We need a survey drone for crews who map quarries, power lines and farmland. It has to go straight up from a small clearing, fly on a wing, and land on the same spot, on a track or mown grass. It's electric. We already sell survey kit, so this will be a steady product at about 50 a year, and spare wings have to fit any aircraft we've sold. It sells as a premium tool. Cost matters, but less than bringing the camera home.

It should carry 0.8 kg for 45 minutes on a charge, with about a minute of hover at each end. The payload looks straight down. It's a box up to 75 mm long, 60 wide and 60 high, with four M3 threads on a 32 mm square in the middle of its top. It wants 12 V on an XT30 plug and data on a JST GH plug. Crews will also fly with no payload for training. Their chargers take six-cell lithium packs (22.2 V), and we won't replace those.

Ready to fly with payload, keep it under 12.5 kg, and no more than 2.8 m across. It travels in a van, so it has to come apart into pieces no longer than 1.4 m. A crew should be able to change a propeller, a servo or a wing panel in the field with hand tools. It will get caught in a shower now and then and must still get home. Please tell me plainly where it's weak.

**Design reasoning**

Positions are in mm: x aft from the nose, y to the right, z up from the ground.

**1. Loads from the brief**

I size for the full 12.5 kg.
- Hard landing, taken as 5 g: 12.5 × 9.81 × 5 = 613 N.
- Pull-up, taken as 3 g: 368 N on the wing.
- Tail at 30 m/s: 550 Pa × 0.146 m² × 0.75 = 60 N.

The planned mass is 9.2 kg empty, or 10.0 kg with payload.

**2. Separate motors for lift and cruise**

Tilting the lift rotors would save two motors. But a 16 inch propeller that hovers well has a pitch of 137 mm. At 22 m/s it must turn at 22 / 0.137 = 160 rev/s, or 9,600 rpm, before it pulls at all. The tilt drives would also have to work at every landing. So four fixed rotors lift, and two 9 x 7 propellers on the wing pull.

The lift rotors stand 400 mm fore and aft of x 480. The rear blades then pass 34 mm behind the wing's trailing edge, and the front ones about 30 mm from the cruise propellers.

**3. A wing that comes apart at the booms**

The span is 2.5 m and the area 0.64 m². At 10 kg and a lift coefficient of 1.15, stall is near 15 m/s. The wing parts at y ±445, just outside the booms, so the outer panels carry no motors.

A 20 mm square aluminium tube with a 1.5 mm wall joins each panel. An outer panel carries 31% of the lift, 115 N at 384 mm, or 44 N m. At the joiner's screw hole that gives about 80 MPa, and some 2.5 times as much, 200 MPa, at the hole's edge, against a yield of about 240. One screw from below releases a panel, and its plug parts as it slides off.

**4. The tail on its own tube**

Carrying the tail on longer booms would make a piece about 1.6 m long with the front blades, over the van's limit. A single 20 mm carbon tube plugs 80 mm into a socket in the pod's end instead. A pinch ring closes a slit collar on it, and a cross screw sets its angle. The V-tail needs two surfaces and two servos.

**5. Booms that bend little and twist little**

Each boom is a 20 x 1 mm aluminium tube, drilled only near its ends. Peak thrust is estimated at 63 N. At 345 mm from the lug that is 21.7 N m on 270 mm³, or 80 MPa.

Uneven thrust fore and aft twists the wing. A carbon tube with ±45° fibres runs from boom to boom ahead of the square main spar. The two give an estimated 1,000 N m a radian, so 12 N m twists a boom 0.7°.

**6. Foam skins over a frame**

Laminated shells would resist dents better, but each aircraft has 22 shells and control surfaces, so 1,100 a year would be laid up by hand. I mould them in rigid foam of 0.15 g/cm³ and let spars, plywood ribs and frames take the loads. Moulds also keep spare panels alike. Wing skins are 3.5 mm, with pads of about 6 mm or more between ribs to bed the spar.

**7. Payload and balance**

The payload is screwed to its bent aluminium mount on the bench, goes down the hatch and slides forward through a 92 x 78 window in the nose frame. A second plywood frame doubles the bar that it hangs from. A cover closes the port when no camera flies.

Without the payload the balance moves aft by 26 mm, if the aircraft comes out at 10.5 kg empty. The 3.2 kg of packs can move 24 mm forward between three slots, which recovers 24 × 3.2 / 10.5 = 7 mm. The estimate is x 446 loaded and x 465 empty, within the 440 to 467 that I want.

**8. Power**

Two six-cell 12 Ah packs suit the chargers. In series they give 44.4 V and 533 Wh. A mean of 550 W for 0.75 h uses 412 Wh and leaves 23%. Each pack has an anti-spark plug, and pulling either one makes the aircraft dead.

| Drive | Needs | Has |
|---|---|---|
| Lift rotor, hover | 364 W at 6,000 rpm: 0.58 N m | 0.9 rated, 1.4 peak |
| Cruise propeller | 170 W at 9,000 rpm: 0.18 N m | 0.25 rated, 0.4 peak |
| Aileron servo, 30 m/s | 0.15 N m | 0.25 rated, 0.7 peak |
| Ruddervator servo, 30 m/s | 0.12 N m | 0.25 rated, 0.7 peak |

The lift motors run on two 696 bearings each. The controllers limit current to 4 × 40 + 2 × 14 = 188 A, under the 200 A fuse. The regulators are fed ahead of that fuse, so the aircraft can still glide under control if it opens.

**9. Wires inside**

The centre wing plugs into the pod as it is set down, through two connectors with 40 A contacts. Supply wires run between the spars, and phase wires along the boom tubes under the shells. Tail leads run through the tube. Servo plugs have slack, so they come out through their windows.

**Making**

- Foam shells and control surfaces: moulded and painted. Wing and tail shells part on flat bonding faces; hinge holes in the lower shells and surfaces are drilled afterwards.
- Frames, floors, ribs: laser-cut plywood, 3 mm (deck 6, backing plates 9), with tabs and slots.
- Hardpoints, nacelles, motor cups, tail cone, servo covers: PA12 printed from powder, which needs no tools for these shapes.
- Camera mount, leg brackets, horns, firewalls: 5052 sheet, laser-cut, the first two also bent.
- Tail socket, lugs, clamp, heat sinks: 6061, turned or milled.
- Boom tubes and the tail's joining rod: 6061, bent. Wing joiners: 6061 square tube, sawn. Pushrods: stainless wire, threaded.
- Feet: moulded EPDM.
- Power board: FR4, six layers of heavy copper.
- Bought: motors, propellers, controllers, servos, avionics, packs, carbon tubes, connectors.

**Assembly**

1. Build floors, frames and electronics into one unit, add the tail socket and deck, then close the pod shells round it.
2. Add the feet, then the finished tail.
3. Stand ribs and hardpoints in the lower centre shell, thread the tubes through, lay the wires and close it.
4. Fit controllers, nacelles and booms. Boom screws go in from above.
5. Set the centre wing on its plugs and fit four M5 bolts. Add the outer panels.
6. Fit propellers, payload, packs and hatch.

Service: four screws free a servo cover once the pushrod is off. Two screws free a lift propeller, and one nut a cruise propeller.

**Check against the brief**

- Vertical take-off: to be tested. At 40 A a motor, estimated thrust is 4 × 61 / 9.81 = 24.9 kg, 2.0 times the 12.5 kg limit.
- Landing on the same spot: not shown. A plain satellite receiver can be some metres out. The clearing's size must be asked, and a corrected receiver fitted if it is tighter.
- 45 minutes with 0.8 kg: to be tested. In proportion to weight, 11.3 kg would take 412 × 11.3 / 10 = 466 Wh and leave 13%, so pack size must be worked out again with the new legs' drag.
- A minute's hover: to be tested. 455 W × 3% × 60 s into about 65 g of controller and sink gives some 14 K. Long hovers are not allowed for.
- Payload size, threads and plugs: met. The box's 60 x 60 end passes the 92 x 78 window, the mount's holes are 32 mm apart, and the nose has XT30 and JST GH sockets. View straight down: met from the middle of the box, out to 37° aft, where the port frame's screw tab starts. A wider view needs that tab moved. A lens at the box's rear end would look on to the port's rim. Such a box must be turned end for end, and its view tried.
- Flight without payload: to be tested. If the aircraft does come out at 9.2 kg, the balance lies near x 468, just behind the range. Then 0.1 kg must fly on the camera mount, which brings it 0.1 × 368 / 9.3 = 4 mm forward, to x 464. Only 3 mm are left there, so balancing the first aircraft must settle the weight. Any that it calls for ships with each aircraft, as a steel plate with the payload's four threads.
- Six-cell chargers: met for the cells. The packs' main plugs may need adapter leads, and the nine-pole balance plugs do need one for a seven-pole charger, to ship with each pack.
- Spare wings fit any aircraft: to be tested. Moulds fix the shells, and the joints are all bonded on one common jig.
- Under 12.5 kg: not shown. The plan is 10.0 kg, but tubes, wire and thick foam could bring it to about 11.3 kg. The new legs, port cover, any larger packs and the spare drives or parachute named below must then fit in 1.2 kg, and the first one must be weighed.
- Under 2.8 m across: met, 2.5 m.
- Pieces under 1.4 m: met. The longest is the pod with centre wing and booms, 1.21 m with blades turned fore and aft.
- Field changes: met for propellers, servos and panels. A lift motor means taking off its boom.
- Shower: missed when a camera flies, as the port is open then. A cover with a clear pane must close it; the pane has to be sized for the lens's view and tried for glare. Hatch seal, screw-well plugs and drains are there, still to be tested. Cooling air also carries rain on to the cruise controllers in the nacelles; they need sealing, which isn't specified yet.
- Track and mown grass: missed. The feet stand too close together to hold it in a gust, and wider legs have to be worked out. The leg brackets clear the ground by only 22 mm, which is still to be tested on grass.
- 50 a year at a premium price: not costed; parts, moulds and hours have to be priced. The foam pieces need 20 different moulds.

Weak spots: if one lift drive fails in hover, the other three can't hold it level, and it falls with the camera. A pack that cuts out stops all six motors, the autopilot and the servos. Spare lift drives with a backup supply, or a parachute with its own battery, must be worked out before release; the model has neither. The skins dent, on pod and booms too, and holding it by the nylon motor cups at the booms' ends puts hands under the lift blades. So two people lift it by rubber pads under the outer panels' spars, at y ±685 to ±775, over 200 mm from any blade. At 12.5 kg each side takes 61 N, which is 17.5 N m at the wing joint, against 44 in a pull-up. One person alone has no safe hold, so I must ask whether crews are always two, and a pack must be unplugged before lifting. With the outer panels off, no hold clear of the blades is left, so the packs go in after the panels and come out before them. The feet stand close together, and a gust can rock it on to a wingtip at 7 to 8°. They must move from y ±36 to legs under the booms at y ±425, for 12 times the hold; legs, boom tubes and centre wing have to be worked out for the 613 N landing, and drag costs flight time. Neither the new legs nor the clear port cover is in the model that follows, and both hold up its release. At full throttle a lift motor would draw 42 A through 40 A contacts, so its controller is limited to 40 A, for 3% less thrust. The pack plugs are rated at 160 A and then carry 188 A, for seconds only; they allow 300 A peaks.

design.py (build123d, millimetres) builds the pieces and their assembly, and ends with product, the parts list, where each made piece names the folder of its shop programs. Its other words: joins: how the copies of a body hold; cables: drawn only; order: each copy with the way it comes from, and how far; show: about six seconds of the product at work; yearly: how many are made in a year; spec: the ratings, loads, sizes and flows of such a product; tools: tool points with their payload; balances: it walks, flies, swims or balances. Part 1 of 4:

FILE: design.py
"""Lift-plus-cruise VTOL drone. x runs aft from the nose, y to the right wing, z up from the feet."""
import math
from bisect import bisect
from collections import namedtuple
from functools import cache
from itertools import accumulate

from build123d import *


BOND = 0.15  # glue line
FIT = 0.3  # play of cut and printed slots and sockets
PLY = 3
PRINT_WALL = 1.4
CLEAR = {2: 2.4, 3: 3.4, 4: 4.5, 5: 5.5}  # clearance holes by thread
TEE_NUT_HOLE = {3: 4.6, 4: 5.6, 5: 6.6}
PILOT = 1.7  # for 2.2 tapping screws
INSERT_D, INSERT_L, INSERT_BOSS = 4, 4, 8  # heat-set insert M3
LEAD_IN = 0.6  # at the mouths of printed sockets

# Lofted bodies: x, half width, bottom, top, height of the widest line, fullness below and above it
POD = ((0, 5, 67, 77, 72, 2, 2), (3, 11, 62, 85, 73, 2, 2), (10, 19, 56, 98, 76, 2, 2), (30, 33, 46, 121, 83, 2.2, 2.1),
       (70, 49, 36, 151, 93, 2.7, 2.5), (140, 62, 29, 175, 102, 3.2, 2.7), (240, 71, 25, 190, 108, 3.7, 3),
       (330, 75, 24, 195, 110, 4.3, 3), (420, 76, 24, 196, 110, 4.6, 3.1), (520, 76, 24, 196, 110, 4.8, 3.1),
       (610, 74, 24, 194, 109, 4.3, 3.1), (670, 68, 28, 189, 109, 3.6, 3.1), (730, 59, 39, 181, 110, 3, 2.8),
       (800, 41, 68, 163, 116, 2.6, 2.5), (898, 15, 108, 138, 123, 2, 2))
BOOM_HALF = ((130, 16.5, 127.5, 161, 144, 3.5, 3.5), (180, 18, 131, 164, 147, 3.8, 3.8), (225, 20, 135, 167, 151, 4, 4),
             (275, 23.5, 141, 172, 156, 4.5, 4.5), (325, 27, 146, 177, 161, 5, 5))  # x from the boom's middle
BOOM = (*((-r[0], *r[1:]) for r in BOOM_HALF[::-1]), *BOOM_HALF)
CUP = (BOOM_HALF[-1], (365, 30, 150, 181, 165, 5.5, 5.5), (400, 31.5, 151, 183, 167, 6, 6), (411, 29.5, 151, 183, 167, 6, 6),
       (420, 24.3, 151, 183, 167, 6, 6), (427, 16.2, 152, 182, 167, 6, 6), (431, 6, 155, 179, 167, 5, 5))
NACELLE = ((322, 24, 139, 187, 163, 2.2, 2.2), (333, 26.5, 134, 189, 162, 2.3, 2.3), (352, 27.5, 131, 190, 161, 2.3, 2.3),
           (380, 26, 131, 188, 159, 2.3, 2.2), (415, 21, 134, 182, 157, 2.3, 2), (455, 14, 140, 171, 156, 2.3, 2),
           (480, 8.5, 146, 165, 156, 2.3, 2), (498, 3, 152, 160, 156, 2, 2))
CONE = ((1257, 12, 111, 135, 123, 2, 2), (1288, 13, 109, 136, 123, 2, 2), (1325, 13.5, 94, 138, 123, 1.7, 2),
        (1362, 12.5, 74, 139, 123, 1.5, 2), (1410, 10, 57, 136, 123, 1.5, 2), (1448, 7, 53, 132, 123, 1.6, 2),
        (1474, 4.5, 66, 129, 123, 1.8, 2), (1491, 2.8, 94, 127, 123, 2, 2), (1500, 1.5, 116, 126, 123, 2, 2))

# Pod
POD_WALL = 5
POD_ROOM = (24, 880)  # ends of the hollow
HATCH_X, SILL_Z, SEAM = (110, 366), 152, 0.4
HATCH_SEAL = 1  # sponge tape of 1.5, drawn as squeezed
PORT, PORT_Z, PORT_DRAFT = ((54, 47), (134, 60)), (20, 65), 35  # the covered camera port: x and half width of its ends, below the belly
PORT_R, PORT_END_DRAFT = 11, 4
PORT_LAP, PORT_LEDGE, PORT_POCKET = 6, 3, (54, 44)
PORT_SCREWS, PORT_GRIP = ((61, 43), (127, 35.5)), 2  # x and seat of each
HATCH_SCREW_X, HATCH_POST_D, HATCH_POST_TOP = 357, 9, 196
TONGUE_X, TONGUE_W, TONGUE_T = (103, 135), 24, 2
FAIRING_END, FAIRING_EDGE = 700, ((376, 68), (400, 55.5), (465, 41), (530, 49.5), (590, 58.5), (630, 67))
SIDE_PANEL = ((197, 119), (228, 119), (239, 144), (208, 144))  # corners, x and z
SWITCH_AT, SWITCH_D = (218, -66, 132), 8
BILGE_X, BILGE_Y, BILGE_D = (304, 470, 628), 10, 2  # a drain for each bay
INLET_AT, INLET = (153, 116), (23, 3)
PROBE_Z, PROBE_D, PROBE_OUT = 72, 5, 53
PROBE_IN, NIPPLE_D, NIPPLE_L, NIPPLE_Y = 37, 2, 8, 2
SLEEVE_D, SLEEVE_L, SLEEVE_RIM_D, SLEEVE_RIM = 8, 24, 10, 2
AERIAL_AT, AERIAL_LEAN, AERIAL_L, AERIAL_D = (720, 0, 183), 10, 125, 9
AERIAL_BASE = 40  # down to the deck
NOSE_FRAME_X, MAIN_FRAME_X, REAR_FRAME_X, TAIL_FRAME_X = 144, 445, 630, 818  # front faces
FLOOR_Z, SHELF_Z, DECK_Z, DECK_T = 43, 94, 143, 6  # undersides
DECK_START, DECK_END, DECK_BAR, DECK_ARM_Y = 200, 728, (348, 367), 50
NOSE_WINDOW, NOSE_CABLE_Y = (92, 52, 130, 6), 44  # the payload's way in: width, bottom, top, radius
MAIN_CABLE_Z, SIDE_CABLE_AT = 135.5, (55, 96, 18)  # holes in the main frame
FLOOR_TOP, DECK_TOP = FLOOR_Z + PLY, DECK_Z + DECK_T
TAB, TRAY_TAB_Y, DECK_TAB_Y, DECK_SLOT = 16, 30, 46, 4.4
MOUNT_T, MOUNT_W, MOUNT_REACH, MOUNT_Z, MOUNT_TOP = 2, 50, 71, 124, 148  # camera mount
MOUNT_SCREW_Y, MOUNT_SCREW_Z, CAMERA_X, CAMERA_HOLES = 19, 140, 100, 32
MOUNT_FACE = NOSE_FRAME_X + PLY + MOUNT_T

# Feet
LEG_X, FOOT_Y, BELLY_Z = (329, 605), 36, 24
FOOT_L, FOOT_W, FOOT_H, FOOT_R, FOOT_SOLE = 85, 28, 23.5, 9, 6
BRACKET_T, BRACKET_W, BRACKET_TIP_W, BRACKET_FLAT, BRACKET_TIP, BRACKET_ANGLE = 2, 34, 21, 51, 9, 30
BACKING, LEG_SPACER_D, LEG_SPACER_L = (32, 92, 9), 8, 10
PAD_Z = BELLY_Z + LEG_SPACER_L
BOLT_SLEEVE, FOOT_WASHER, FOOT_SQUEEZE = (6, 4.3, 8), (12, 4.3, 1), 1  # outside, bore, length
FOOT_SEAT = BELLY_Z - BRACKET_T - BOLT_SLEEVE[2]

# Wing and tail. Stations: span, leading edge, trailing edge, rear wall of the hollow.
# Tip: span, set-back of the leading edge, share of the thickness.
Foil = namedtuple("Foil", "thick camber nose stations tip root hollow_end")
SKIN, LAND, SPLIT = 3.5, 4, 0.4  # wall, bonding land, seam above the chord
TRAILING = 3  # the least trailing edge that foam fills
WING_Z, JOINT_Y = 163, 445
WING = Foil(0.13, 0.03, 8, ((0, 372, 643, 579), (665, 372, 643, 579), (1250, 372, 583, 519)),
            ((1220, 0, 1), (1231, 2, 1), (1240, 8, 0.99), (1246, 16, 0.93), (1250, 30, 0.74)), JOINT_Y + FIT, 1210)
TAIL_Z, DIHEDRAL, STUB = 123, 32, 32
TAIL = Foil(0.105, 0, 13, ((0, 1293, 1499, 1430), (420, 1338, 1480, 1420)),
            ((397, 0, 1), (403, 3, 0.96), (408, 11, 0.9), (411, 24, 0.84), (413, 40, 0.78), (415, 57, 0.72), (417, 74, 0.66),
             (418.5, 87, 0.62), (420, 99, 0.58)), STUB + FIT, 388)
SPAR_X, SPAR_Z, SPAR, SPAR_BORE, SPAR_END = 460, 7.7, 22, 20.2, 900  # square tube
REAR_SPAR_X, REAR_SPAR_Z, REAR_SPAR_END = 570, 5.6, 660
ROUND_SPAR, ROUND_SPAR_BORE, REAMED_D, REAMED_L = 10, 8, 8.1, 80
# With the main spar, the torque tube ties each boom to the pod with about 1000 N m a radian
TORQUE_X, TORQUE_Z, TORQUE_D, TORQUE_BORE, TORQUE_END = 412, 4.7, 20, 17, 435
# Between the ribs the skins are thicker; these pads bed the main spar, and their gaps locate the ribs
PAD_WALL, PAD_FRONT, PAD_MARGIN, SERVO_BAY_END = 6.4, 424, 36, 925
JOINER, JOINER_WALL, JOINER_L, DOWEL_D, DOWEL_L = 20, 1.5, 300, 8, 100
JOINER_LEAD = (1, 3)  # chamfer: deep, long
LOCK_Y, LOCK_SPACER_D, LOCK_SPACER_L, JOINER_BAR = (395, 460), 8, 5, (10, 80, 5)
RIB_Y, PANEL_RIB_Y, OUTER_RIB_Y, TIP_RIB_Y = (130, 215, 365), (555, 655), 800, 1060
CABLE_WAY_X, NOSE_WINDOW_X = (476, 538), (403, 426)
WING_BOLT_X, WING_BOLT_Y, PILLAR_D, PILLAR_SEAT = (436, 548), 40, 13, 13
WING_SLEEVE = (7, 5.3, WING_Z + PILLAR_SEAT - DECK_TOP)  # outside, bore, length
# Hardpoints: width, front end, cable windows and their sill
WING_HARDPOINT, BOOM_HARDPOINT = (16, 397, ((476, 508.5), (513.5, 538)), 3), (20, 397, ((479, 493), (497, 517)), 0.5)
WINDOW_TOP = 13.5
WELL_D, WELL_PLUG, FAIRING_PLUG_L = 10, (10.3, 3), 8  # over the booms' and the wing's screws
# The centre wing plugs into the pod as it is set down: two D-sub 24W7, shell size 5 of IEC 60807-3
SEAT_FLANGE, SEAT_NOSE, SEAT_SKIRT, SEAT_MOUTH = (66.9, 15.4, 0.8), (52.4, 10.7, 6.2), (53.6, 11.9, 5.8), (52.8, 11.1)
SEAT_BACK = (55.3, 13.6, 16)  # the rear shell, from the flange's face to the ends of the solder cups
SEAT_X, SEAT_PLUG_Z, SEAT_WINDOW_W, SEAT_WELL = 506, 148, 56, (69, 18)  # the well is the flanges' way through bridge and deck
SEAT_SOCKET_Z = SEAT_PLUG_Z - SEAT_NOSE[2]
BRIDGE_T, BRIDGE_RIB, BRIDGE_SCREW_Y, BRIDGE_EAR = 3, (3.5, 88, 23), 54, (30, 6)
SEAT_Z, PLUG_PLATE_TOP = DECK_TOP + BRIDGE_T, 162
WING_PLUG_X, WING_PLUG_Z, WING_PLUG = 512, 8, (22, 8, 9)
DRAIN_AT, DRAIN_D = (474, 101), 6
GRIP_X, GRIP_Y, GRIP_T = (410, 500), (685, 775), 1  # where hands lift the outer panels, clear of all blades
SINK_X, SINK_Y, SINK_Z, SINK_W, SINK_L = (517.5, 548), 303, -3, 21, 57
SINK_BASE, FIN_H, FIN_T, FIN_PITCH, FINS, SINK_SCREWS = 2, 4, 1.5, 5, 9, 50
LIFT_ESC, CRUISE_ESC, CRUISE_ESC_AT = (30, 66, 14), (50, 23, 10), (392, 0, 140)
THERMAL_PAD, ESC_THREAD = (21, 42, 1.5), 6  # the pad is 2 thick, drawn as squeezed
ESC_TRAY, ESC_TRAY_SCREWS, ESC_TRAY_SEAT, ESC_FRAME_LAP, ESC_FRAME_T = (66.5, 88), (57, 79), -4, 5, 1.8
ESC_TRAY_X, ESC_Z = sum(SINK_X) / 2, SINK_Z + THERMAL_PAD[2]
ESC_SLACK = ((0, 137), (28, 172), (0, 208))  # a bow in the controllers' leads, aft and y; it lets the tray out of the wing

# Control surfaces: the horn's place on the hinge line, the line's sweep, the surface's ends and its hinges
# along that line, the servo's distance ahead, and the servo's travel each way.
Flap = namedtuple("Flap", "foil x y sweep ends hinges ahead servo_travel")
AILERON = Flap(WING, 573, 909, 5.9, (-235, 290), (-195, 25, 250), 69, 24)  # the surface makes 20 each way
RUDDERVATOR = Flap(TAIL, 1440, 167, 1.4, (-130, 228), (-100, 25, 195), 52, 30)  # the surface makes 25 each way
FLAP_GAP, FLAP_BEVEL = 0.8, 28
HINGE_D, HINGE_L, HINGE_NOTCH = 2.5, 13, 3.5
HORN_T, HORN_DROP, HORN_TAB = 2, 16, (7, 32)
HORN_HEEL = 21
SERVO, SERVO_NOSE, SERVO_TOP, SERVO_EAR, SERVO_HOLES, ARM = (30, 10, 29), 6, 4, (9, 11), (-9, 27), 14
COVER, COVER_AT, COVER_SCREWS, COVER_TILT, COVER_BOSS = (48, 47, 1.5), (10, -15.5), (40, 37), 2.5, 3.9
SERVO_Z = COVER[2] + SERVO[1] / 2
LINK_BALL, LINK_L, LINK_THREAD, ROD_THREAD = 5, 15, 7, 10
ROD_Y = (HORN_T + LINK_BALL) / 2

# Booms and lift drives
BOOM_X, BOOM_Y, ROTOR_ARM = 480, 425, 400
SPINE_D, SPINE_WALL, SPINE_Z, SPINE_KNEE, SPINE_RISE, SPINE_R, SPINE_ARM = 20, 1, 141.5, 130, 6, 400, 238
BOOM_WIRE_HOLES, BOOM_WIRE_D = (6, 24), 10  # in the hardpoint, from the boom's middle
# A ring with a tower: bore, outside, length, the tower's width and its top above the axis
Eye = namedtuple("Eye", "bore outside length wide top")
EYE_FILLET, EYE_CHAMFER = 3.5, 1
BOOM_LUG, LUG_X, LUG_SCREWS, LUG_THREAD, LUG_DRILL = Eye(SPINE_D + FIT, 22.4, 22, 10, 23.5), WING_BOLT_X, 12, 9.5, 11
LUG_TOP, BOOM_BOLT_X = SPINE_Z + BOOM_LUG.top - WING_Z, [x + s * LUG_SCREWS / 2 for x in LUG_X for s in (-1, 1)]
BOOM_SLOT, TROUGH_W = (403, 564), 19  # in the wing's skin, over the boom's open top
# The phase wires lie on the tube, beside the lugs' towers: y and z of each from its axis, and x of the front and rear bullets
PHASE_LANES, BULLET_X, LIFT_BULLET, CRUISE_BULLET = ((-6.6, 12.1), (6.6, 12.1), (10.1, 7.7)), (462, 526), (5, 20), (4, 14)
LEAD_TURN, LEAD_WAY = -32, (12, 8)  # the motor's leads leave its well for the cup's side pocket
BOOM_OPENING = (-107, 162.5)  # under the wing
BOOM_DRAIN_X, WEEP_D = (-120, 0, 120), 3  # a drain for each bay, from the boom's middle
CUP_BOLT, CUP_HEAD, CUP_NUT, CUP_DISH = 230, -14.2, 11.4, 16  # along and across the tube's arm; the recess round the bolt's head
LIFT_Z, LIFT_D, LIFT_H, LIFT_PCD, PROP_SCREWS, PROP_PILOT = 157, 55.6, 39, 25, 12, 4
LIFT_BASE, LIFT_CAN, LIFT_STATOR = 5, (6, 28.5), (48, 19, 16, 24, 3)  # stator: diameter, bore, stack, slots, coil ends
LIFT_BEARING, LIFT_BEARING_Z = (15, 6, 5), (2, 26)  # 696ZZ
PLATE_D, PLATE_T, CUP_FLOOR, VENT_PCD, VENT_D = 46, 2, 3.5, 32, 8
# Propellers: pitch, hub diameter and height, bore, and radius, chord, thickness and greatest angle along a blade
Prop = namedtuple("Prop", "pitch hub_d hub_h bore blade")
LIFT_PROP = Prop(137, 22, 7, PROP_PILOT + 0.05, ((8.5, 12, 5, 0), (24, 16, 4, 12), (45, 29, 3.6, 19), (68, 37, 3.4, 20),
                 (105, 34, 2.8, 20), (145, 27, 2.2, 20), (180, 17, 1.6, 20), (203, 6, 1, 20)))
CRUISE_PROP = Prop(178, 16, 9, 5.05, ((3.5, 9, 5, 22), (16, 12, 4, 33), (32, 18, 2.8, 38), (52, 20, 2.2, 38),
                   (78, 17, 1.7, 38), (100, 11, 1.2, 38), (114, 4, 0.8, 38)))

# Nacelles and cruise drives
NACELLE_Y, NACELLE_X = 250, NACELLE[0][0]
OUTLET_X, OUTLET, NACELLE_WIRE_X, NACELLE_WIRE_SLOT = 415, (28, 10), 474, (22, 9)
FIREWALL_D, FIREWALL_T, FIREWALL_PCD = 48, 2, 42
AIR_PCD, AIR_SLOT_W, AIR_SLOT_ARC, CRUISE_VENT_PCD, CRUISE_VENT_D = 38.6, 3.4, 46, 25, 6  # cooling air
NACELLE_KEY_Y, NACELLE_KEY, CRUISE_BULLET_AT = 21, (5, 6, 6), (352, 136.5)  # two keys in the wing's nose
# The phase wires pass under the controller in these lanes, and loop behind it: x and the two heights of the turn, and its lean
CRUISE_LANES, CRUISE_LOOP = (-5, 3.4, 5.6), (446, 142.5, 151, 8)
CRUISE_D, CRUISE_L, CRUISE_HOLES = 35, 42, ((12.5, 0), (-12.5, 0), (0, 9.5), (0, -9.5))
CRUISE_BASE, CRUISE_STATOR, CRUISE_BEARING, CRUISE_BEARING_Z = 5, (28, 14, 20, 12, 3), (11, 5, 5), (-34, -5)  # 685ZZ
SHAFT_D, SHAFT_SHOULDER, SHAFT_OUT, SHAFT_THREAD, DRIVER_D, DRIVER_L = 5, 4.5, 29, 11, 18, 5

# Tail tube and tail joint
TUBE_D, TUBE_BORE, TUBE_PLAY, TUBE_GRIP = 20, 18, 0.1, 80
SOCKET_X, COLLAR_X, COLLAR_TAPER_X, COLLAR_END = 815, POD[-1][0], 925, 948
SOCKET_D, COLLAR_D, COLLAR_END_D, TUBE_SCREW_X, TUBE_SCREW_SEAT = 24, 27, 24.6, 912, 11.8
TUBE_SCREW_HOLE, TUBE_SCREW_SPOT = 3.2, 6
TUBE_CLAMP, PINCH_Z, SLIT = Eye(22, COLLAR_END_D, 8, 13, 17.5), 14.2, 2  # the collar's end is a pinch ring
LIP_D, LIP_X = TUBE_CLAMP.bore - 0.05, COLLAR_END - TUBE_CLAMP.length
TUBE_X = (COLLAR_END - TUBE_GRIP, CONE[0][0] + TUBE_GRIP)
STAY_BORE, TAIL_PLUG_L = 15, 15
STAY_X = (REAR_FRAME_X - PLY, TUBE_X[0] - TAIL_PLUG_L)
CONE_PIN_X, TAIL_SPAR_X, TAIL_SPAR_END, TAIL_PIN_X, TAIL_LEAD_X = 1275, 1353, 250, 1418, 1392
TAIL_JOINER_R, TAIL_JOINER_END, TAIL_RIB_END = 32, 105, 50
LATCH_X, LATCH_SCREWS, LATCH_Z, LATCH_W, LATCH_T = 1365, (22, 43), -11.2, 12, 1.5
ROOT_BEAD, ROOT_BEAD_D = ((1304, 22), (1330, 38)), 6  # under each root: x and span of its ends
CLIP_X, CLIP_SPAN, CLIP_T = 1477, (24, 37), 1.2
KEEL_DRAIN_AT = (1448, 0, 60)  # from the bottom of the keel's hollow through its right wall

# Electrics
PACK, PACK_X, STRAP_X, STRAP_W, STRAP_T = (186, 45, 88), 330, (272, 300), 20, 1.5
PACK_PAD = (18, 30, 9)  # it is 12 thick, drawn as squeezed
PACK_FRONT, PACK_REAR, PACK_TOP = PACK_X - PACK[0] / 2, PACK_X + PACK[0] / 2, FLOOR_TOP + PACK[2]
LOOP_T, LOOP_RISE, LOOP_LAP = 1, 16, 50
PACK_Y = PACK[1] / 2 + LOOP_T + 0.25
PACK_SIDE, PACK_LEAD_X, BALANCE_PLUG = PACK_Y + PACK[1] / 2, PACK_FRONT + 8, (8, 24, 4)
PACK_LEAD_RUN, PACK_LEAD_BOW = 24, 14  # straight behind the plug, and bowed inward: slack for the stop's front slot
PACK_BUFFER, BUFFER_AT, PACK_BUMPER, BUMPER_Y = (40, 20, MAIN_FRAME_X - PACK_REAR), (32, 96), (18, 6, 6), 33
# The stop's slots trim the balance: for each slot further forward, a pad of one pitch goes on the buffers.
STOP_PITCH, STOP_SLOTS, STOP_TAB_Y, STOP_TAB, STOP_EAR, STOP_TOP = 12, 3, 32, (12, 9), 4, 178
STOP_X = [PACK_FRONT - PLY / 2 - k * STOP_PITCH for k in range(STOP_SLOTS)]
PACK_FUSE, FUSE_AT, FUSE_STUDS, FUSE_SCREWS, FUSE_EAR = (25, 54, 24), (15, 102), 30, 34, (9, 3)
BOARD, BOARD_X, BOARD_HOLES, STANDOFF = (96, 84, 2), 502, (66, 74), 12
BOARD_Z = FLOOR_TOP + STANDOFF
BOARD_TOP = BOARD_Z + BOARD[2]
ESC_PLUGS, ESC_PLUG_Y, ESC_PLUG, POLE_PITCH = (-18, 0, 18), 15, (15.6, 8, 24), 7.2  # XT60
SLACK_LOOP = ((ESC_PLUG_Y, 95), (42, 95), (42, 115), (ESC_PLUG_Y, 115))  # y and z; it lets the socket bridge lift out of the deck
BATTERY_PADS, TAP_PAD = ((-43, 0), (-43, -21)), (-43, 30)  # plus, minus; the regulators' own plus
BATTERY_HOLE, TAP_HOLE, BOARD_HOLE = 5.2, 1.6, 3.2
REGULATOR_PLUGS, SENSE_PLUG = ((-18, 35), (22, 35), (10, -35), (23, -35)), (-12, -35)
REGULATOR, REGULATOR_X, REGULATOR_Y = (34, 10, 22), (-18, 22), 50
MAIN_PLUG, MAIN_SOCKET, MAIN_PLUG_AT, MAIN_TILT, MAIN_POLES = (14, 28, 28), (14, 28, 22), (DECK_BAR[0], 26, 163.4), 20, 14  # QS9
HOLDER, HOLDER_WALL, HOLDER_WEB, HOLDER_PEG_Y, HOLDER_PEG_D = (18, 124, 2.5), 2.5, 5, 54, 7
SERVICE_SOCKET, SERVICE_Y = (16, 12, 7), -53
PILOT_X, PILOT_TRAY, DAMPERS, DAMPER_D, DAMPER_H, AUTOPILOT = 590, (66, 90), (54, 40), 10, 10, (45, 84, 16)
PILOT_Z, END_PORTS = FLOOR_TOP + DAMPER_H + PLY, 12
GNSS_AT, GNSS_D, GNSS_H, RADIO_AT, RADIO = (672, 26), 50, 15, (668, -30), (56, 34, 13)
AIRSPEED, PAYLOAD_PLUG, DATA_PLUG, PAYLOAD_PLUG_Y = (16, 22, 10), (10, 6, 12), (12, 5, 12), 32
SERVO_PLUG, SERVO_PLUG_Y, SERVO_LEAD_Z = (10, 25, 4), -52, SERVO_Z + 2.5

LOW = (Align.CENTER, Align.CENTER, Align.MIN)
CUT = Mode.SUBTRACT
SIDES = (-1, 1)  # left, right


# ---------------------------------------------------------------- features and lofts

def about(size, middle=0):
    return middle - size / 2, middle + size / 2


def slab(x, y, z):
    """A box between pairs of limits."""
    return Solid.make_box(x[1] - x[0], y[1] - y[0], z[1] - z[0], Plane((x[0], y[0], z[0])))


def peg(d, start, end):
    """A cylinder between two points."""
    way = Vector(end) - Vector(start)
    return Solid.make_cylinder(d / 2, way.length, Plane(start, z_dir=way))


def post(d, z0, z1, x=0, y=0):
    return peg(d, (x, y, z0), (x, y, z1))


def mouth(d, at, inward):
    """The lead-in of a bore."""
    return Solid.make_cone(d / 2 + 2 * LEAD_IN, d / 2 - LEAD_IN, 3 * LEAD_IN, Plane(at, z_dir=inward).offset(-LEAD_IN))


def mirrored(shape):
    with BuildPart() as other:
        mirror(shape, Plane.XZ)
    return other.part


@cache
def faired(rows, count=600):
    """Rows at even steps, on curves that pass through the given ones without overshoot."""
    steps = [math.hypot(b[0] - a[0], max(abs(v - u) for u, v in zip(a[1:4], b[1:4]))) for a, b in zip(rows, rows[1:])]
    rates = [[(v - u) / h for u, v in zip(a, b)] for a, b, h in zip(rows, rows[1:], steps)]
    inner = [[2 * p * q / (p + q) if p * q > 0 else 0 for p, q in zip(a, b)] for a, b in zip(rates, rates[1:])]
    slopes, run, out = [rates[0], *inner, rates[-1]], [0, *accumulate(steps)], []
    for i in range(count + 1):
        s = run[-1] * i / count
        k = min(bisect(run, s), len(steps)) - 1
        t, h = (s - run[k]) / steps[k], steps[k]
        out.append([(1 + 2 * t) * (1 - t) ** 2 * a + t * (1 - t) ** 2 * h * p + t * t * (3 - 2 * t) * b + t * t * (t - 1) * h * q
                    for a, b, p, q in zip(rows[k], rows[k + 1], slopes[k], slopes[k + 1])])
    return out


def hoop(rows, x, wall=0, half=False):
    """The outline of a lofted body at x, a wall's thickness inside its skin; half: the right side only."""
    table = faired(rows)
    k = min(max(bisect([r[0] for r in table], x), 1), len(table) - 1)
    rate = [(v - u) / (table[k][0] - table[k - 1][0]) for u, v in zip(table[k - 1], table[k])]
    row = [u + r * (x - table[k - 1][0]) for u, r in zip(table[k - 1], rate)]
    wide, bottom, top = (row[i] + way * wall * math.hypot(1, rate[i]) for i, way in ((1, -1), (2, 1), (3, -1)))
    bottom += 6 * wall * max(0, 2 - row[5])  # a sharp keel is solid at its edge
    fine = []
    for i in range(801):
        high, power = (bottom, 2 / row[5]) if i < 400 else (top, 2 / row[6])
        turn = math.pi * i / 800
        fine.append(Vector(x, wide * round(math.sin(turn), 9) ** power, row[4] + (high - row[4]) * abs(round(math.cos(turn), 9)) ** power))
    run = [0, *accumulate((b - a).length for a, b in zip(fine, fine[1:]))]
    spots = [(bisect(run, run[-1] * i / 16) - 1, run[-1] * i / 16) for i in range(1, 16)]
    points = [fine[0], *(fine[i] + (fine[i + 1] - fine[i]) * ((s - run[i]) / (run[i + 1] - run[i])) for i, s in spots), fine[-1]]
    side = Edge.make_spline(points, [Vector(0, way * run[-1] / 16, 0) for way in (1, -1)], parameters=list(range(17)), scale=False)
    return Wire([side, Edge.make_line(fine[-1], fine[0]) if half else side.mirror(Plane.XZ)])


@cache
def body(rows, wall=0, ends=None, half=False):
    """A smooth solid through rows, or the room inside its wall; the sections crowd toward a blunt nose."""
    first, last = ends or (rows[0][0], rows[-1][0])
    places = [first, *(r[0] for r in faired(rows)[1:-1] if first < r[0] < last), last]
    crowd = 1.5 if rows is POD and first <= POD_ROOM[0] else 1
    return Solid.make_loft([hoop(rows, places[round((len(places) - 1) * (i / 30) ** crowd)], wall, half) for i in range(31)])


def plan(foil, y):
    """Leading edge, trailing edge and the hollow's rear wall at span y."""
    a, b = foil.stations[-2:] if y > foil.stations[-2][0] else foil.stations[:2]
    return [u + (v - u) * (y - a[0]) / (b[0] - a[0]) for u, v in zip(a[1:], b[1:])]


def ordinate(foil, u, chord, side):
    """Height of a NACA four-digit section's upper (1) or lower (-1) face at a share u of its chord."""
    half = 5 * foil.thick * (0.2969 * math.sqrt(u) - 0.126 * u - 0.3516 * u ** 2 + 0.2843 * u ** 3 - 0.1036 * u ** 4)
    camber = foil.camber * (1 - ((u - 0.4) / (0.4 if u < 0.4 else 0.6)) ** 2)
    return chord * (camber + side * half) + side * u * TRAILING / 2


def height(foil, x, y, side, wall=0):
    lead, trail, _ = plan(foil, y)
    here, beyond = (ordinate(foil, (v - lead) / (trail - lead), trail - lead, side) for v in (x, x + 0.1))
    return here - side * wall * math.hypot(1, (beyond - here) / 0.1)


def aerofoil(foil, y, setback=0, share=1, grow=0):
    lead, trail, _ = plan(foil, y)
    lead += setback - grow
    shares = [(i / 14) ** 2 for i in range(15)]
    faces = [[Vector(lead + u * (trail + grow - lead), y, ordinate(foil, u, share * (trail - lead), side) + side * grow * min(1, 20 * u))
              for u in shares] for side in (1, -1)]
    upper, lower = (Edge.make_spline(points, parameters=list(range(15))) for points in faces)
    return Wire([upper, Edge.make_line(faces[0][-1], faces[1][-1]), lower])


def spans(foil, y0, y1):
    return [y0, *(s[0] for s in foil.stations[1:-1] if y0 < s[0] < y1), y1]


@cache
def panel(foil, y0, y1=None, grow=0):
    """The outside of a wing or tail panel from y0 to y1, or on to its rounded tip."""
    straight = Solid.make_loft([aerofoil(foil, y, grow=grow) for y in spans(foil, y0, y1 or foil.tip[0][0])], ruled=True)
    return straight if y1 else straight.fuse(Solid.make_loft([aerofoil(foil, *row) for row in foil.tip]))


def lining(foil, y, wall, ends=None, at=None):
    """The outline of a panel's hollow at span y, drawn there or at another span."""
    lead, _, rear = plan(foil, y)
    first, last = ends or (lead + foil.nose + wall - SKIN, rear - wall + SKIN)
    places = [first + (last - first) * (i / 12) ** 1.5 for i in range(13)]
    upper, lower = ([Vector(x, y if at is None else at, height(foil, x, y, side, wall)) for x in places] for side in (1, -1))
    steps = [(i / 12) ** 1.5 for i in range(13)]
    return Wire([Edge.make_spline(upper, parameters=steps), Edge.make_line(upper[-1], lower[-1]),
                 Edge.make_spline(lower, parameters=steps), Edge.make_line(lower[0], upper[0])])


def hollow(foil, y0, y1, wall=SKIN, ends=None):
    return Solid.make_loft([lining(foil, y, wall, ends) for y in spans(foil, y0, y1)], ruled=True)


def lid(foil, y0, y1):
    """The space of a panel's upper shell; the lower shell keeps the solid trailing edge and the tip."""
    front = foil.nose - LAND if foil is TAIL else -foil.stations[0][1]  # and the tail's slim nose
    corners = [(plan(foil, y0)[0] + front, y0), *((plan(foil, y)[2] + LAND, y) for y in spans(foil, y0, y1)), (plan(foil, y1)[0] + front, y1)]
    return Solid.extrude(Face(Wire.make_polygon([(*c, SPLIT) for c in corners])), (0, 0, 40))


def wing_room(half_span, grow=BOND):
    """The centre wing with a glue line round it, at its height."""
    return Pos(0, 0, WING_Z) * panel(WING, -half_span, half_span, grow)


def hinge_frame(flap):
    """On the hinge line at the horn: x aft, y along the line."""
    return Pos(flap.x, flap.y) * Rot(0, 0, flap.sweep)


def cover_frame(flap):
    """On the lower skin under the servo's output."""
    spot = (hinge_frame(flap) * Pos(COVER_AT[0] - flap.ahead, COVER_AT[1])).position
    low = height(flap.foil, spot.X, spot.Y, -1) - COVER_AT[0] * math.tan(math.radians(COVER_TILT))
    return hinge_frame(flap) * Pos(-flap.ahead, 0, low) * Rot(0, -COVER_TILT, 0)


def rod_ends(flap):
    return (cover_frame(flap) * Pos(0, ROD_Y, SERVO_Z - ARM)).position, (hinge_frame(flap) * Pos(0, ROD_Y, -HORN_DROP)).position


def rod_length(flap):
    front, rear = rod_ends(flap)
    return math.floor((rear - front).length - 2 * (LINK_L - LINK_THREAD))


def grid(pitch, middle=(0, 0)):
    return [(middle[0] + i * pitch[0] / 2, middle[1] + j * pitch[1] / 2) for i in SIDES for j in SIDES]


def ring(pcd, start=0):
    return [(pcd / 2 * math.cos(math.radians(a)), pcd / 2 * math.sin(math.radians(a))) for a in range(start, 360, 90)]


AERIAL_FRAME = Pos(*AERIAL_AT) * Rot(0, AERIAL_LEAN, 0)
ARM_FRAME = Pos(SPINE_KNEE, 0, SPINE_Z) * Rot(0, -SPINE_RISE, 0)  # x along the boom tube's rising arm
TAIL_FRAME = Pos(0, 0, TAIL_Z) * Rot(DIHEDRAL, 0, 0)
MAIN_PLUG_FRAME = Pos(*MAIN_PLUG_AT) * Rot(0, MAIN_TILT - 90, 0)  # z: the way a pack's plug pulls out
WIDE = about(400)


# ---------------------------------------------------------------- pod

def side_panel_prism(grow):
    with BuildSketch(Plane.XZ.offset(45)) as outline:
        Polygon(*SIDE_PANEL, align=None)
        offset(amount=grow, kind=Kind.INTERSECTION)
        fillet(outline.vertices(), 3 + grow)
    return Solid.extrude(outline.sketch.face(), (0, -40, 0))


def port_prism(grow):
    rims, sweep_back = [], math.tan(math.radians(PORT_END_DRAFT))
    for z in PORT_Z:
        lean = (z - PORT_Z[0]) * math.tan(math.radians(PORT_DRAFT))
        (front, narrow), (rear, broad) = ((x + end * grow, half + grow - lean) for end, (x, half) in zip(SIDES, PORT))
        corners = both_sides((front + narrow * sweep_back, narrow), (rear - broad * sweep_back, broad))
        with BuildSketch(Plane.XY.offset(z)) as outline:
            Polygon((front, 0), *corners[:2], (rear, 0), *corners[2:], align=None)
            fillet(outline.vertices().filter_by(lambda corner: abs(corner.Y) > 1), PORT_R + grow)
        rims.append(outline.sketch.face().outer_wire())
    return Solid.make_loft(rims, ruled=True)


def hatch_space(gap):
    return slab((HATCH_X[0] + gap, HATCH_X[1] - gap), WIDE, (SILL_Z + gap, 250))


def pod_bores():
    """Seats on the seam, for the probe's sleeve, the tail socket and the antenna."""
    return [peg(SLEEVE_D + FIT, (-PROBE_OUT, 0, PROBE_Z), (POD_ROOM[0] + 1, 0, PROBE_Z)),
            peg(SOCKET_D + FIT, (SOCKET_X, 0, TAIL_Z), (COLLAR_END, 0, TAIL_Z)), AERIAL_FRAME * post(AERIAL_D + FIT, -12, AERIAL_L)]


@cache
def make_pod_shell_right(drilled=True):
    with BuildPart() as pod:
        add(body(POD, half=True))
        pads = [slab(about(BACKING[0] + 8, x), WIDE, (0, PAD_Z)) for x in LEG_X]  # seats of the backing plates
        add(body(POD, POD_WALL, POD_ROOM, True).cut(*pads), mode=CUT)
        add(slab((-1, 1000), about(BOND / 2), (0, 250)), mode=CUT)  # the seam's glue line
        add(hatch_space(0), mode=CUT)
        add(port_prism(SEAM / 2), mode=CUT)
        add(slab((HATCH_X[1], FAIRING_END), WIDE, (WING_Z - SPLIT, 250)), mode=CUT)
        add(wing_room(100), mode=CUT)
        add(pod_bores(), mode=CUT)
        with BuildSketch(Plane.XZ), Locations(INLET_AT):
            SlotOverall(*INLET)
        extrude(amount=-100, mode=CUT)
        if drilled:
            add([post(LEG_SPACER_D, 0, PAD_Z + 1, x, FOOT_Y) for x in LEG_X], mode=CUT)
            add([post(BILGE_D, 0, PAD_Z, x, BILGE_Y) for x in BILGE_X], mode=CUT)
    return pod.part


def make_pod_shell_left(drilled=True):
    with BuildPart() as pod:
        mirror(make_pod_shell_right(drilled), Plane.XZ)
        add(side_panel_prism(BOND / 2), mode=CUT)
    return pod.part


def make_hatch():
    with BuildPart() as hatch:
        add(body(POD) & hatch_space(HATCH_SEAL))
        add(body(POD, POD_WALL, POD_ROOM), mode=CUT)
        add(post(HATCH_POST_D + FIT, SILL_Z, 250, HATCH_SCREW_X), mode=CUT)
    return hatch.part


def make_hatch_tongue():
    with BuildPart() as tongue:
        add(body(POD, POD_WALL + BOND, POD_ROOM) & slab(TONGUE_X, about(TONGUE_W), (DECK_Z, 250)))
        add(body(POD, POD_WALL + BOND + TONGUE_T, POD_ROOM), mode=CUT)
    return tongue.part


def make_hatch_post():
    """Takes the thumb screw's pull down to the deck, and carries the hatch on its flange."""
    with BuildPart() as pillar:
        add(body(POD, POD_WALL + BOND, POD_ROOM) & slab(about(15, HATCH_SCREW_X), about(30), (HATCH_POST_TOP - 8.5, 250)))
        add(post(HATCH_POST_D, DECK_TOP, HATCH_POST_TOP, HATCH_SCREW_X))
        add(post(CLEAR[4], DECK_Z, 250, HATCH_SCREW_X), mode=CUT)
    return pillar.part


def make_port_frame():
    """Bonded inside the nose round the camera port; its ledge and two bosses take the cover."""
    bosses = [post(INSERT_BOSS, seat, seat + INSERT_L + 2, x) for x, seat in PORT_SCREWS]
    with BuildPart() as frame:
        add(body(POD, POD_WALL + BOND, POD_ROOM) & port_prism(PORT_LAP))
        add(body(POD, POD_WALL + BOND + TONGUE_T, POD_ROOM), mode=CUT)
        add(port_prism(-PORT_LEDGE).cut(*(post(INSERT_BOSS + 6, 0, 250, x) for x, _ in PORT_SCREWS)), mode=CUT)
        add(bosses)
        for x, seat in PORT_SCREWS:
            add(post(INSERT_BOSS + 2 + 2 * FIT, 0, seat, x), mode=CUT)
            add(post(INSERT_D, 0, 250, x), mode=CUT)
    return frame.part


def make_port_cover():
    """Flush in the nose. It stays off when a camera flies, which then looks down through the port."""
    with BuildPart() as cover:
        add(body(POD) & port_prism(-SEAM / 2))
        add(body(POD, POD_WALL, POD_ROOM), mode=CUT)
        add(body(POD, TONGUE_T, POD_ROOM) & slab(about(PORT_POCKET[0], (PORT[0][0] + PORT[1][0]) / 2), about(PORT_POCKET[1]), (0, PROBE_Z)), mode=CUT)
        for x, seat in PORT_SCREWS:
            add(post(INSERT_BOSS + 2, seat - PORT_GRIP, seat, x))
            add([post(INSERT_BOSS + 2, seat, 250, x), post(6.2, 0, seat - PORT_GRIP, x)], mode=CUT)
            add(post(CLEAR[3], 0, 250, x), mode=CUT)
    return cover.part


def make_top_fairing():
    with BuildPart() as fairing:
        add(body(POD) & slab((HATCH_X[1], FAIRING_END - SEAM), WIDE, (WING_Z - SPLIT + BOND, 250)))
        add(body(POD, POD_WALL, POD_ROOM), mode=CUT)
        add(wing_room(100), mode=CUT)
        with BuildSketch(Plane.XY.offset(WING_Z)):  # a blunt edge where it runs out on the wing
            with BuildLine():
                Spline(*FAIRING_EDGE)
                Polyline(FAIRING_EDGE[-1], (FAIRING_EDGE[-1][0], 90), (FAIRING_EDGE[0][0], 90), FAIRING_EDGE[0])
            make_face()
            mirror(about=Plane.XZ)
        extrude(amount=50, dir=(0, 0, 1), mode=CUT)
        add([post(WELL_D, WING_Z, 250, x, s * WING_BOLT_Y) for x in WING_BOLT_X for s in SIDES], mode=CUT)
    return fairing.part


def make_switch_panel():
    x, y, z = SWITCH_AT
    with BuildPart() as plate:
        add(body(POD) & side_panel_prism(-BOND / 2))
        add(body(POD, POD_WALL, POD_ROOM), mode=CUT)
        add(peg(SWITCH_D + FIT, (x, y + 20, z), (x, y - 20, z)), mode=CUT)
        add(peg(SWITCH_D + 3, SWITCH_AT, (x, y - 20, z)), mode=CUT)
    return plate.part


def pod_frame(x, top, windows, slots, tabs=(), holes=()):
    """A plywood frame. windows: width, bottom, top, radius; slots: y and underside of a plate's tab; holes: y, z, diameter."""
    narrow = x if x < BOOM_X else x + PLY
    plane = Plane.YZ.offset(x)
    with BuildPart() as frame:
        with BuildSketch(plane):
            add(Plane.YZ.offset(narrow).to_local_coords(Face(hoop(POD, narrow, POD_WALL + BOND))))
            with Locations((0, top + 50)):
                Rectangle(200, 100, mode=CUT)
            for y in tabs:
                with Locations((y, top)):
                    Rectangle(TAB, 2 * DECK_T - 1)
            for wide, low, high, radius in windows:
                with Locations((0, (low + high) / 2)):
                    RectangleRounded(wide, high - low, radius, mode=CUT)
            with Locations([(y, z + PLY / 2) for y, z in slots]):
                Rectangle(TAB + FIT, PLY + FIT, mode=CUT)
            for y, z, d in holes:
                with Locations((y, z)):
                    Circle(d / 2, mode=CUT)
        extrude(amount=PLY, dir=(1, 0, 0))
    return frame.part


NOSE_HOLES = [(s * y, MOUNT_SCREW_Z, d) for s in SIDES for y, d in ((MOUNT_SCREW_Y, TEE_NUT_HOLE[3]), (NOSE_CABLE_Y, 7))]


def make_nose_frame():
    return pod_frame(NOSE_FRAME_X, SILL_Z - 2, [NOSE_WINDOW], [(0, FLOOR_Z)], holes=NOSE_HOLES)


def make_nose_doubler():
    """Bonded on the front of the nose frame, whose top bar the payload twists."""
    return pod_frame(NOSE_FRAME_X - PLY, SILL_Z - 2, [NOSE_WINDOW], [(0, FLOOR_Z)], holes=NOSE_HOLES)


def make_main_frame():
    y, z, d = SIDE_CABLE_AT
    holes = [hole for s in SIDES for hole in ((s * y, z, d), (s * (MAIN_PLUG_AT[1] + MAIN_POLES / 2), MAIN_CABLE_Z, 8),
                                              (FUSE_AT[0], FUSE_AT[1] + s * FUSE_SCREWS / 2, CLEAR[3]))]
    return pod_frame(MAIN_FRAME_X, DECK_Z, [(110, 54, 75, 10)], [(y, FLOOR_Z) for y in (-TRAY_TAB_Y, 0, TRAY_TAB_Y)], about(2 * DECK_TAB_Y), holes)


def make_rear_frame():
    return pod_frame(REAR_FRAME_X, DECK_Z, [(104, 56, 86, 10)], [(0, FLOOR_Z), (0, SHELF_Z)], about(2 * DECK_TAB_Y),
                     [(0, TAIL_Z, TUBE_BORE + BOND), *((s * 33, 115, 30) for s in SIDES)])


def make_tail_frame():
    return pod_frame(TAIL_FRAME_X, 200, [], [(0, SHELF_Z)], holes=[(0, TAIL_Z, SOCKET_D + FIT)])


def both_sides(*corners):
    """A symmetric outline from the corners of its right side, nose to tail."""
    return [*((x, -y) for x, y in corners), *corners[::-1]]


def make_battery_tray():
    front = NOSE_FRAME_X + PLY
    with BuildPart() as tray:
        with BuildSketch(Plane.XY.offset(FLOOR_Z)):
            Polygon(*both_sides((front, 32), (250, 53), (MAIN_FRAME_X, 57)), align=None)
            with Locations((front, 0)):
                Rectangle(4 * PLY, TAB)
            with Locations([(MAIN_FRAME_X, s * TRAY_TAB_Y) for s in SIDES]):
                Rectangle(2 * PLY, TAB)
            with Locations([(x, s * STOP_TAB_Y) for x in STOP_X for s in SIDES]):
                Rectangle(PLY + FIT, STOP_TAB[0] + 2 * FIT, mode=CUT)
            with Locations([(x, s * (PACK_SIDE + STRAP_T / 2)) for x in STRAP_X for s in SIDES]):
                SlotOverall(STRAP_W + 1, 3.5, mode=CUT)
            with Locations([(LEG_X[0], s * FOOT_Y) for s in SIDES]):
                Circle(8, mode=CUT)  # room for the tee nuts
            with Locations((195, 0), (272, 0), (392, 0)):
                RectangleRounded(58, 38, 10, mode=CUT)
        extrude(amount=PLY)
    return tray.part


def make_pack_stop():
    """Drops in ahead of the packs, its tabs in the tray and its ears in the deck's arms; the hatch keeps it down."""
    ear, foot = DECK_ARM_Y + STOP_EAR - FIT, STOP_TAB_Y + STOP_TAB[0] / 2 + 4
    side = [(foot, FLOOR_TOP), (foot, PACK_TOP - 6), (ear, DECK_Z - 4), (ear, SILL_Z + 2), (22, STOP_TOP)]
    with BuildPart() as stop:
        with BuildSketch(Plane.YZ.offset(-PLY / 2)) as outline:
            Polygon(*side, *((-y, z) for y, z in side[::-1]), align=None)
            with Locations([(s * STOP_TAB_Y, FLOOR_TOP) for s in SIDES]):
                Rectangle(STOP_TAB[0], 2 * STOP_TAB[1])
            chamfer(outline.vertices().group_by(Axis.Y)[0], 2)
            with Locations((0, STOP_TOP - 19)):
                SlotOverall(44, 20, mode=CUT)  # for two fingers
        extrude(amount=PLY)
    return stop.part


def make_avionics_floor():
    front = MAIN_FRAME_X + PLY
    with BuildPart() as floor:
        with BuildSketch(Plane.XY.offset(FLOOR_Z)):
            Polygon(*both_sides((front, 57), (550, 57), (REAR_FRAME_X, 50)), align=None)
            with Locations((front, 0), (REAR_FRAME_X, 0)):
                Rectangle(2 * PLY, TAB)
            with Locations(grid(BOARD_HOLES, (BOARD_X, 0)) + grid(DAMPERS, (PILOT_X, 0))):
                Circle(CLEAR[3] / 2, mode=CUT)
            with Locations([(LEG_X[1], s * FOOT_Y) for s in SIDES]):
                Circle(8, mode=CUT)  # room for the tee nuts
            with Locations((BOARD_X, 0)):
                RectangleRounded(66, 56, 10, mode=CUT)
        extrude(amount=PLY)
    return floor.part


def make_radio_shelf():
    front = REAR_FRAME_X + PLY
    with BuildPart() as shelf:
        with BuildSketch(Plane.XY.offset(SHELF_Z)):
            Polygon(*both_sides((front, 52), (FAIRING_END, 52), (TAIL_FRAME_X, 14)), align=None)
            with Locations((front, 0), (TAIL_FRAME_X, 0)):
                Rectangle(2 * PLY, TAB)
            with Locations(((FAIRING_END + TAIL_FRAME_X) / 2, 0)):
                SlotOverall(84, 24, mode=CUT)
        extrude(amount=PLY)
    return shelf.part

def make_wing_deck():
    """Its edges follow the pod and are bonded to both shells; two arms run forward under the hatch's sill."""
    stations = [DECK_START + (DECK_END - DECK_START) * k / 18 for k in range(19)]
    edge = [(x, (Face(hoop(POD, x, POD_WALL + BOND)) & slab((0, 1000), WIDE, (DECK_TOP, 250))).bounding_box().max.Y) for x in stations]
    windows = ((NOSE_FRAME_X, DECK_BAR[0], 2 * DECK_ARM_Y, 3), (DECK_BAR[1], 424, 94, 8), (456, 538, 94, 3), (560, 622, 94, 8), (641, FAIRING_END, 86, 8))
    reach = (DECK_SLOT - FIT) / 2
    with BuildPart() as deck:
        with BuildSketch(Plane.XY.offset(DECK_Z)):
            with BuildLine():
                Spline(*edge)
                Polyline(edge[-1], (DECK_END, 0), (stations[0], 0), edge[0])
            make_face()
            mirror(about=Plane.XZ)
            for first, last, wide, radius in windows:
                with Locations(((first + last) / 2, 0)):
                    RectangleRounded(last - first, wide, radius, mode=CUT)
            with Locations((SEAT_X, 0)):
                RectangleRounded(SEAT_WELL[0], SEAT_WELL[1] + 2 * ESC_PLUG_Y, 2, mode=CUT)
            with Locations([(x, 0) for x in STOP_X]):
                Rectangle(PLY + FIT, 2 * (DECK_ARM_Y + STOP_EAR), mode=CUT)
            with Locations([(x, s * DECK_TAB_Y) for x in (MAIN_FRAME_X + reach, REAR_FRAME_X + PLY - reach) for s in SIDES]):
                Rectangle(DECK_SLOT, TAB + FIT, mode=CUT)  # the tabs bear on the slots' outer faces
            for x, y, d in (*((x, WING_BOLT_Y, TEE_NUT_HOLE[5]) for x in WING_BOLT_X), (SEAT_X, BRIDGE_SCREW_Y, TEE_NUT_HOLE[3]),
                            (HATCH_SCREW_X, HOLDER_PEG_Y, HOLDER_PEG_D + 2 * FIT)):
                with Locations((x, -y), (x, y)):
                    Circle(d / 2, mode=CUT)
            with Locations((HATCH_SCREW_X, 0)):
                Circle(TEE_NUT_HOLE[4] / 2, mode=CUT)
            with Locations((AERIAL_AT[0] - (AERIAL_AT[2] - DECK_Z - DECK_T / 2) * math.tan(math.radians(AERIAL_LEAN)), 0)):
                SlotOverall(AERIAL_D + 1.5, AERIAL_D + FIT, mode=CUT)
        extrude(amount=DECK_T, dir=(0, 0, 1))
    return deck.part


def make_socket_holder():
    """Pegged and bonded on the deck's cross bar. Both packs' sockets are potted in it, so that the plugs stand free above the sill."""
    along, top = about(HOLDER[0], HATCH_SCREW_X), DECK_TOP + HOLDER[2]
    block = MAIN_PLUG_FRAME * slab((-40, MAIN_SOCKET[0] / 2 + HOLDER_WALL), about(MAIN_SOCKET[1] + 2 * HOLDER_WALL), (-40, 0))
    with BuildPart() as holder:
        add(block & slab(along, WIDE, (top, 250)))
        add(slab(along, (0, MAIN_PLUG_AT[1] - MAIN_SOCKET[1] / 2 - HOLDER_WALL), (top, top + HOLDER_WEB)))
        add([slab(along, (0, HOLDER[1] / 2), (DECK_TOP, top)), post(HOLDER_PEG_D, DECK_Z + 1, top, HATCH_SCREW_X, HOLDER_PEG_Y)])
        chamfer(holder.edges().sort_by(Axis.Z)[0], LEAD_IN)
        add(MAIN_PLUG_FRAME * slab(about(MAIN_SOCKET[0] + FIT), about(MAIN_SOCKET[1] + FIT), (-40, 1)), mode=CUT)
        add(slab((along[1] - 3, along[1]), about(MAIN_SOCKET[1] + FIT, MAIN_PLUG_AT[1]), (DECK_Z, top)), mode=CUT)  # no feather edge
        mirror(about=Plane.XZ)
        add(post(HATCH_POST_D + 2, DECK_Z, 250, HATCH_SCREW_X), mode=CUT)
    return holder.part


def make_socket_bridge():
    """Screwed across the deck over the power board, it carries the centre wing's two sockets by their flanges."""
    (thick, span, deep), (ear, rim) = BRIDGE_RIB, BRIDGE_EAR
    half, ledge = (SEAT_BACK[0] + FIT) / 2 + thick, SEAT_SOCKET_Z - SEAT_FLANGE[2] - DECK_TOP
    with BuildPart() as bridge:
        with BuildSketch():
            Polygon(*both_sides((-half, span / 2), (-ear / 2, BRIDGE_SCREW_Y + rim), (ear / 2, BRIDGE_SCREW_Y + rim), (half, span / 2)), align=None)
        extrude(amount=BRIDGE_T)
        with Locations((0, 0, -deep)), GridLocations(2 * half - thick, 0, 2, 1):
            Box(thick, span, deep, align=LOW)
        with GridLocations(0, 2 * ESC_PLUG_Y, 1, 2):
            with Locations((0, 0, ledge - BRIDGE_T)):
                Box(2 * half, SEAT_WELL[1], BRIDGE_T, align=LOW)
            with Locations((0, 0, ledge)):
                Box(*SEAT_WELL, deep, align=LOW, mode=CUT)
            Box(SEAT_BACK[0] + FIT, SEAT_BACK[1] + FIT, 4 * deep, mode=CUT)
        with GridLocations(0, 2 * BRIDGE_SCREW_Y, 1, 2):
            Hole(CLEAR[3] / 2)
    return bridge.part


def make_autopilot_tray():
    with BuildPart() as tray:
        with BuildSketch():
            RectangleRounded(*PILOT_TRAY, 6)
            with Locations(grid(DAMPERS)):
                Circle(CLEAR[3] / 2, mode=CUT)
        extrude(amount=PLY)
    return tray.part


def make_power_board():
    with BuildPart() as board:
        with BuildSketch():
            RectangleRounded(*BOARD[:2], 3)
            with Locations(grid(BOARD_HOLES)):
                Circle(BOARD_HOLE / 2, mode=CUT)
            with Locations(*BATTERY_PADS):
                Circle(BATTERY_HOLE / 2, mode=CUT)  # 8 AWG wires
            with Locations(TAP_PAD):
                Circle(TAP_HOLE / 2, mode=CUT)
            with Locations([(x, 0) for x in ESC_PLUGS]), GridLocations(POLE_PITCH, 2 * ESC_PLUG_Y, 2, 2):
                Circle(2.25, mode=CUT)  # XT60 pins
        extrude(amount=BOARD[2])
    return board.part


def make_camera_mount():
    """It takes its camera on the bench, and slides in through the nose frame."""
    face = MOUNT_FACE
    with BuildPart() as mount:
        add(slab((face - MOUNT_REACH, face), about(MOUNT_W), (MOUNT_Z, MOUNT_TOP)))
        fillet(mount.edges().filter_by(Axis.Y).group_by(Axis.Z)[0].sort_by(Axis.X)[-1], 2 * MOUNT_T)
        add(slab((0, face - MOUNT_T), WIDE, (MOUNT_Z + MOUNT_T, 250)), mode=CUT)
        fillet(mount.edges().filter_by(Axis.Y).group_by(Axis.Z)[1].sort_by(Axis.X)[-1], MOUNT_T)
        add([post(CLEAR[3], 0, 250, *at) for at in grid((CAMERA_HOLES, CAMERA_HOLES), (CAMERA_X, 0))], mode=CUT)
        add(post(24, 0, 250, CAMERA_X), mode=CUT)
        add([peg(CLEAR[3], (0, s * MOUNT_SCREW_Y, MOUNT_SCREW_Z), (face, s * MOUNT_SCREW_Y, MOUNT_SCREW_Z)) for s in SIDES], mode=CUT)
    return mount.part


def make_backing_plate():
    with BuildPart() as plate:
        with BuildSketch():
            RectangleRounded(*BACKING[:2], 4)
            with GridLocations(BACKING[0], 0, 2, 1):
                RectangleRounded(BACKING[0] / 2, 2 * FOOT_Y - 20, 4, mode=CUT)
            with Locations((0, -FOOT_Y), (0, FOOT_Y)):
                Circle(TEE_NUT_HOLE[4] / 2, mode=CUT)
        extrude(amount=BACKING[2])
    return plate.part


def bracket_outline(reach):
    """The leg bracket seen from below, out to y = reach."""
    side = [(BRACKET_W / 2, FOOT_Y - FOOT_W / 2), (BRACKET_TIP_W / 2, BRACKET_FLAT - 7), (BRACKET_TIP_W / 2, reach)]
    side = [*((x, -y) for x, y in side[::-1]), *side]
    return [*side, *((-x, y) for x, y in side[::-1])]


def make_leg_bracket():
    with BuildPart() as bracket:
        with BuildSketch():
            Polygon(*bracket_outline(BRACKET_FLAT), align=None)
            with Locations((0, -FOOT_Y), (0, FOOT_Y)):
                Circle(CLEAR[4] / 2, mode=CUT)
        extrude(amount=BRACKET_T)
        for side, end in ((-1, 0), (1, -1)):
            revolve(bracket.faces().sort_by(Axis.Y)[end], Axis((0, side * BRACKET_FLAT, 2 * BRACKET_T), (side, 0, 0)), BRACKET_ANGLE)
            extrude(bracket.faces().sort_by(Axis.Y)[end], BRACKET_TIP)
    return bracket.part


def make_foot():
    with BuildPart() as foot:
        with BuildSketch():
            SlotOverall(FOOT_L, FOOT_W)
        extrude(amount=FOOT_H)
        fillet(foot.edges().group_by(Axis.Z)[0], FOOT_R)
        add(slab(about(BRACKET_W + FIT), WIDE, (BELLY_Z - BRACKET_T, FOOT_H)), mode=CUT)
        with BuildSketch(Plane.XY.offset(FOOT_H)), Locations((-24, 0), (24, 0)):
            SlotOverall(26, FOOT_W - 11)  # cored out
        extrude(amount=FOOT_SOLE - FOOT_H, taper=3, mode=CUT)
        add(post(BOLT_SLEEVE[0], 0, FOOT_H), mode=CUT)
        add(post(FOOT_WASHER[0] + 1, 0, FOOT_SEAT - FOOT_SQUEEZE), mode=CUT)  # the leg screw's washer holds it by this shoulder
    return foot.part


def make_probe_sleeve():
    with BuildPart() as sleeve:
        add(post(SLEEVE_D, -SLEEVE_L, 0))
        add(post(SLEEVE_RIM_D, 0, SLEEVE_RIM))
        chamfer(sleeve.edges().sort_by(Axis.Z)[0], 0.5)
        Hole(PROBE_D / 2)
    return sleeve.part


def make_tail_socket():
    """Bonded in the pod's end; its slit collar shows. x as in the aircraft."""
    with BuildPart() as socket:
        with BuildSketch():
            Polygon((SOCKET_X, TUBE_BORE / 2), (TUBE_X[0], TUBE_BORE / 2), (TUBE_X[0], TUBE_D / 2), (COLLAR_END - 0.3, TUBE_D / 2),
                    (COLLAR_END, TUBE_D / 2 + 0.3), (COLLAR_END, LIP_D / 2 - 0.3), (COLLAR_END - 0.3, LIP_D / 2), (LIP_X, LIP_D / 2),
                    (LIP_X, COLLAR_END_D / 2), (COLLAR_TAPER_X, COLLAR_D / 2), (COLLAR_X, COLLAR_D / 2),
                    (COLLAR_X, SOCKET_D / 2), (SOCKET_X + 0.5, SOCKET_D / 2), (SOCKET_X, SOCKET_D / 2 - 0.5), align=None)
        revolve(axis=Axis.X)
        add(post(3, -COLLAR_D, 0, TUBE_SCREW_X), mode=CUT)  # M3
        add(post(CLEAR[3], 0, COLLAR_D, TUBE_SCREW_X), mode=CUT)
        add(post(TUBE_SCREW_SPOT, TUBE_SCREW_SEAT, COLLAR_D, TUBE_SCREW_X), mode=CUT)
        add(slab((TUBE_SCREW_X, COLLAR_END), about(SLIT), (0, COLLAR_D)), mode=CUT)
    return socket.part


def eye_blank(eye):
    """A ring about z, with its tower toward +y."""
    with BuildPart() as blank:
        with BuildSketch() as outline:
            Circle(eye.outside / 2)
            Rectangle(eye.wide, eye.top, align=(Align.CENTER, Align.MIN))
            fillet(outline.vertices().group_by(Axis.Y)[-2], EYE_FILLET)
            chamfer(outline.vertices().group_by(Axis.Y)[-1], EYE_CHAMFER)
            Circle(eye.bore / 2, mode=CUT)
        extrude(amount=eye.length / 2, both=True)
    return blank.part


def make_tube_clamp():
    """It pinches the collar's lip on the tail tube; the cross screw only clocks the tail and keeps it in."""
    with BuildPart() as clamp:
        add(eye_blank(TUBE_CLAMP))
        add(slab(about(SLIT), (0, TUBE_CLAMP.top), WIDE), mode=CUT)
        for d, side in ((CLEAR[3], 1), (3, -1)):  # M3
            add(peg(d, (0, PINCH_Z, 0), (side * TUBE_CLAMP.wide, PINCH_Z, 0)), mode=CUT)
    return clamp.part


# ---------------------------------------------------------------- wing

TIP_SPAR_X = SPAR_X - SPAR / 2 - BOND  # its rear face


def bays(*members):
    """The spans between ribs or hardpoints, given by their y and thickness, less the glue lines."""
    return [(a + t / 2 + BOND, b - u / 2 - BOND) for (a, t), (b, u) in zip(members, members[1:])]
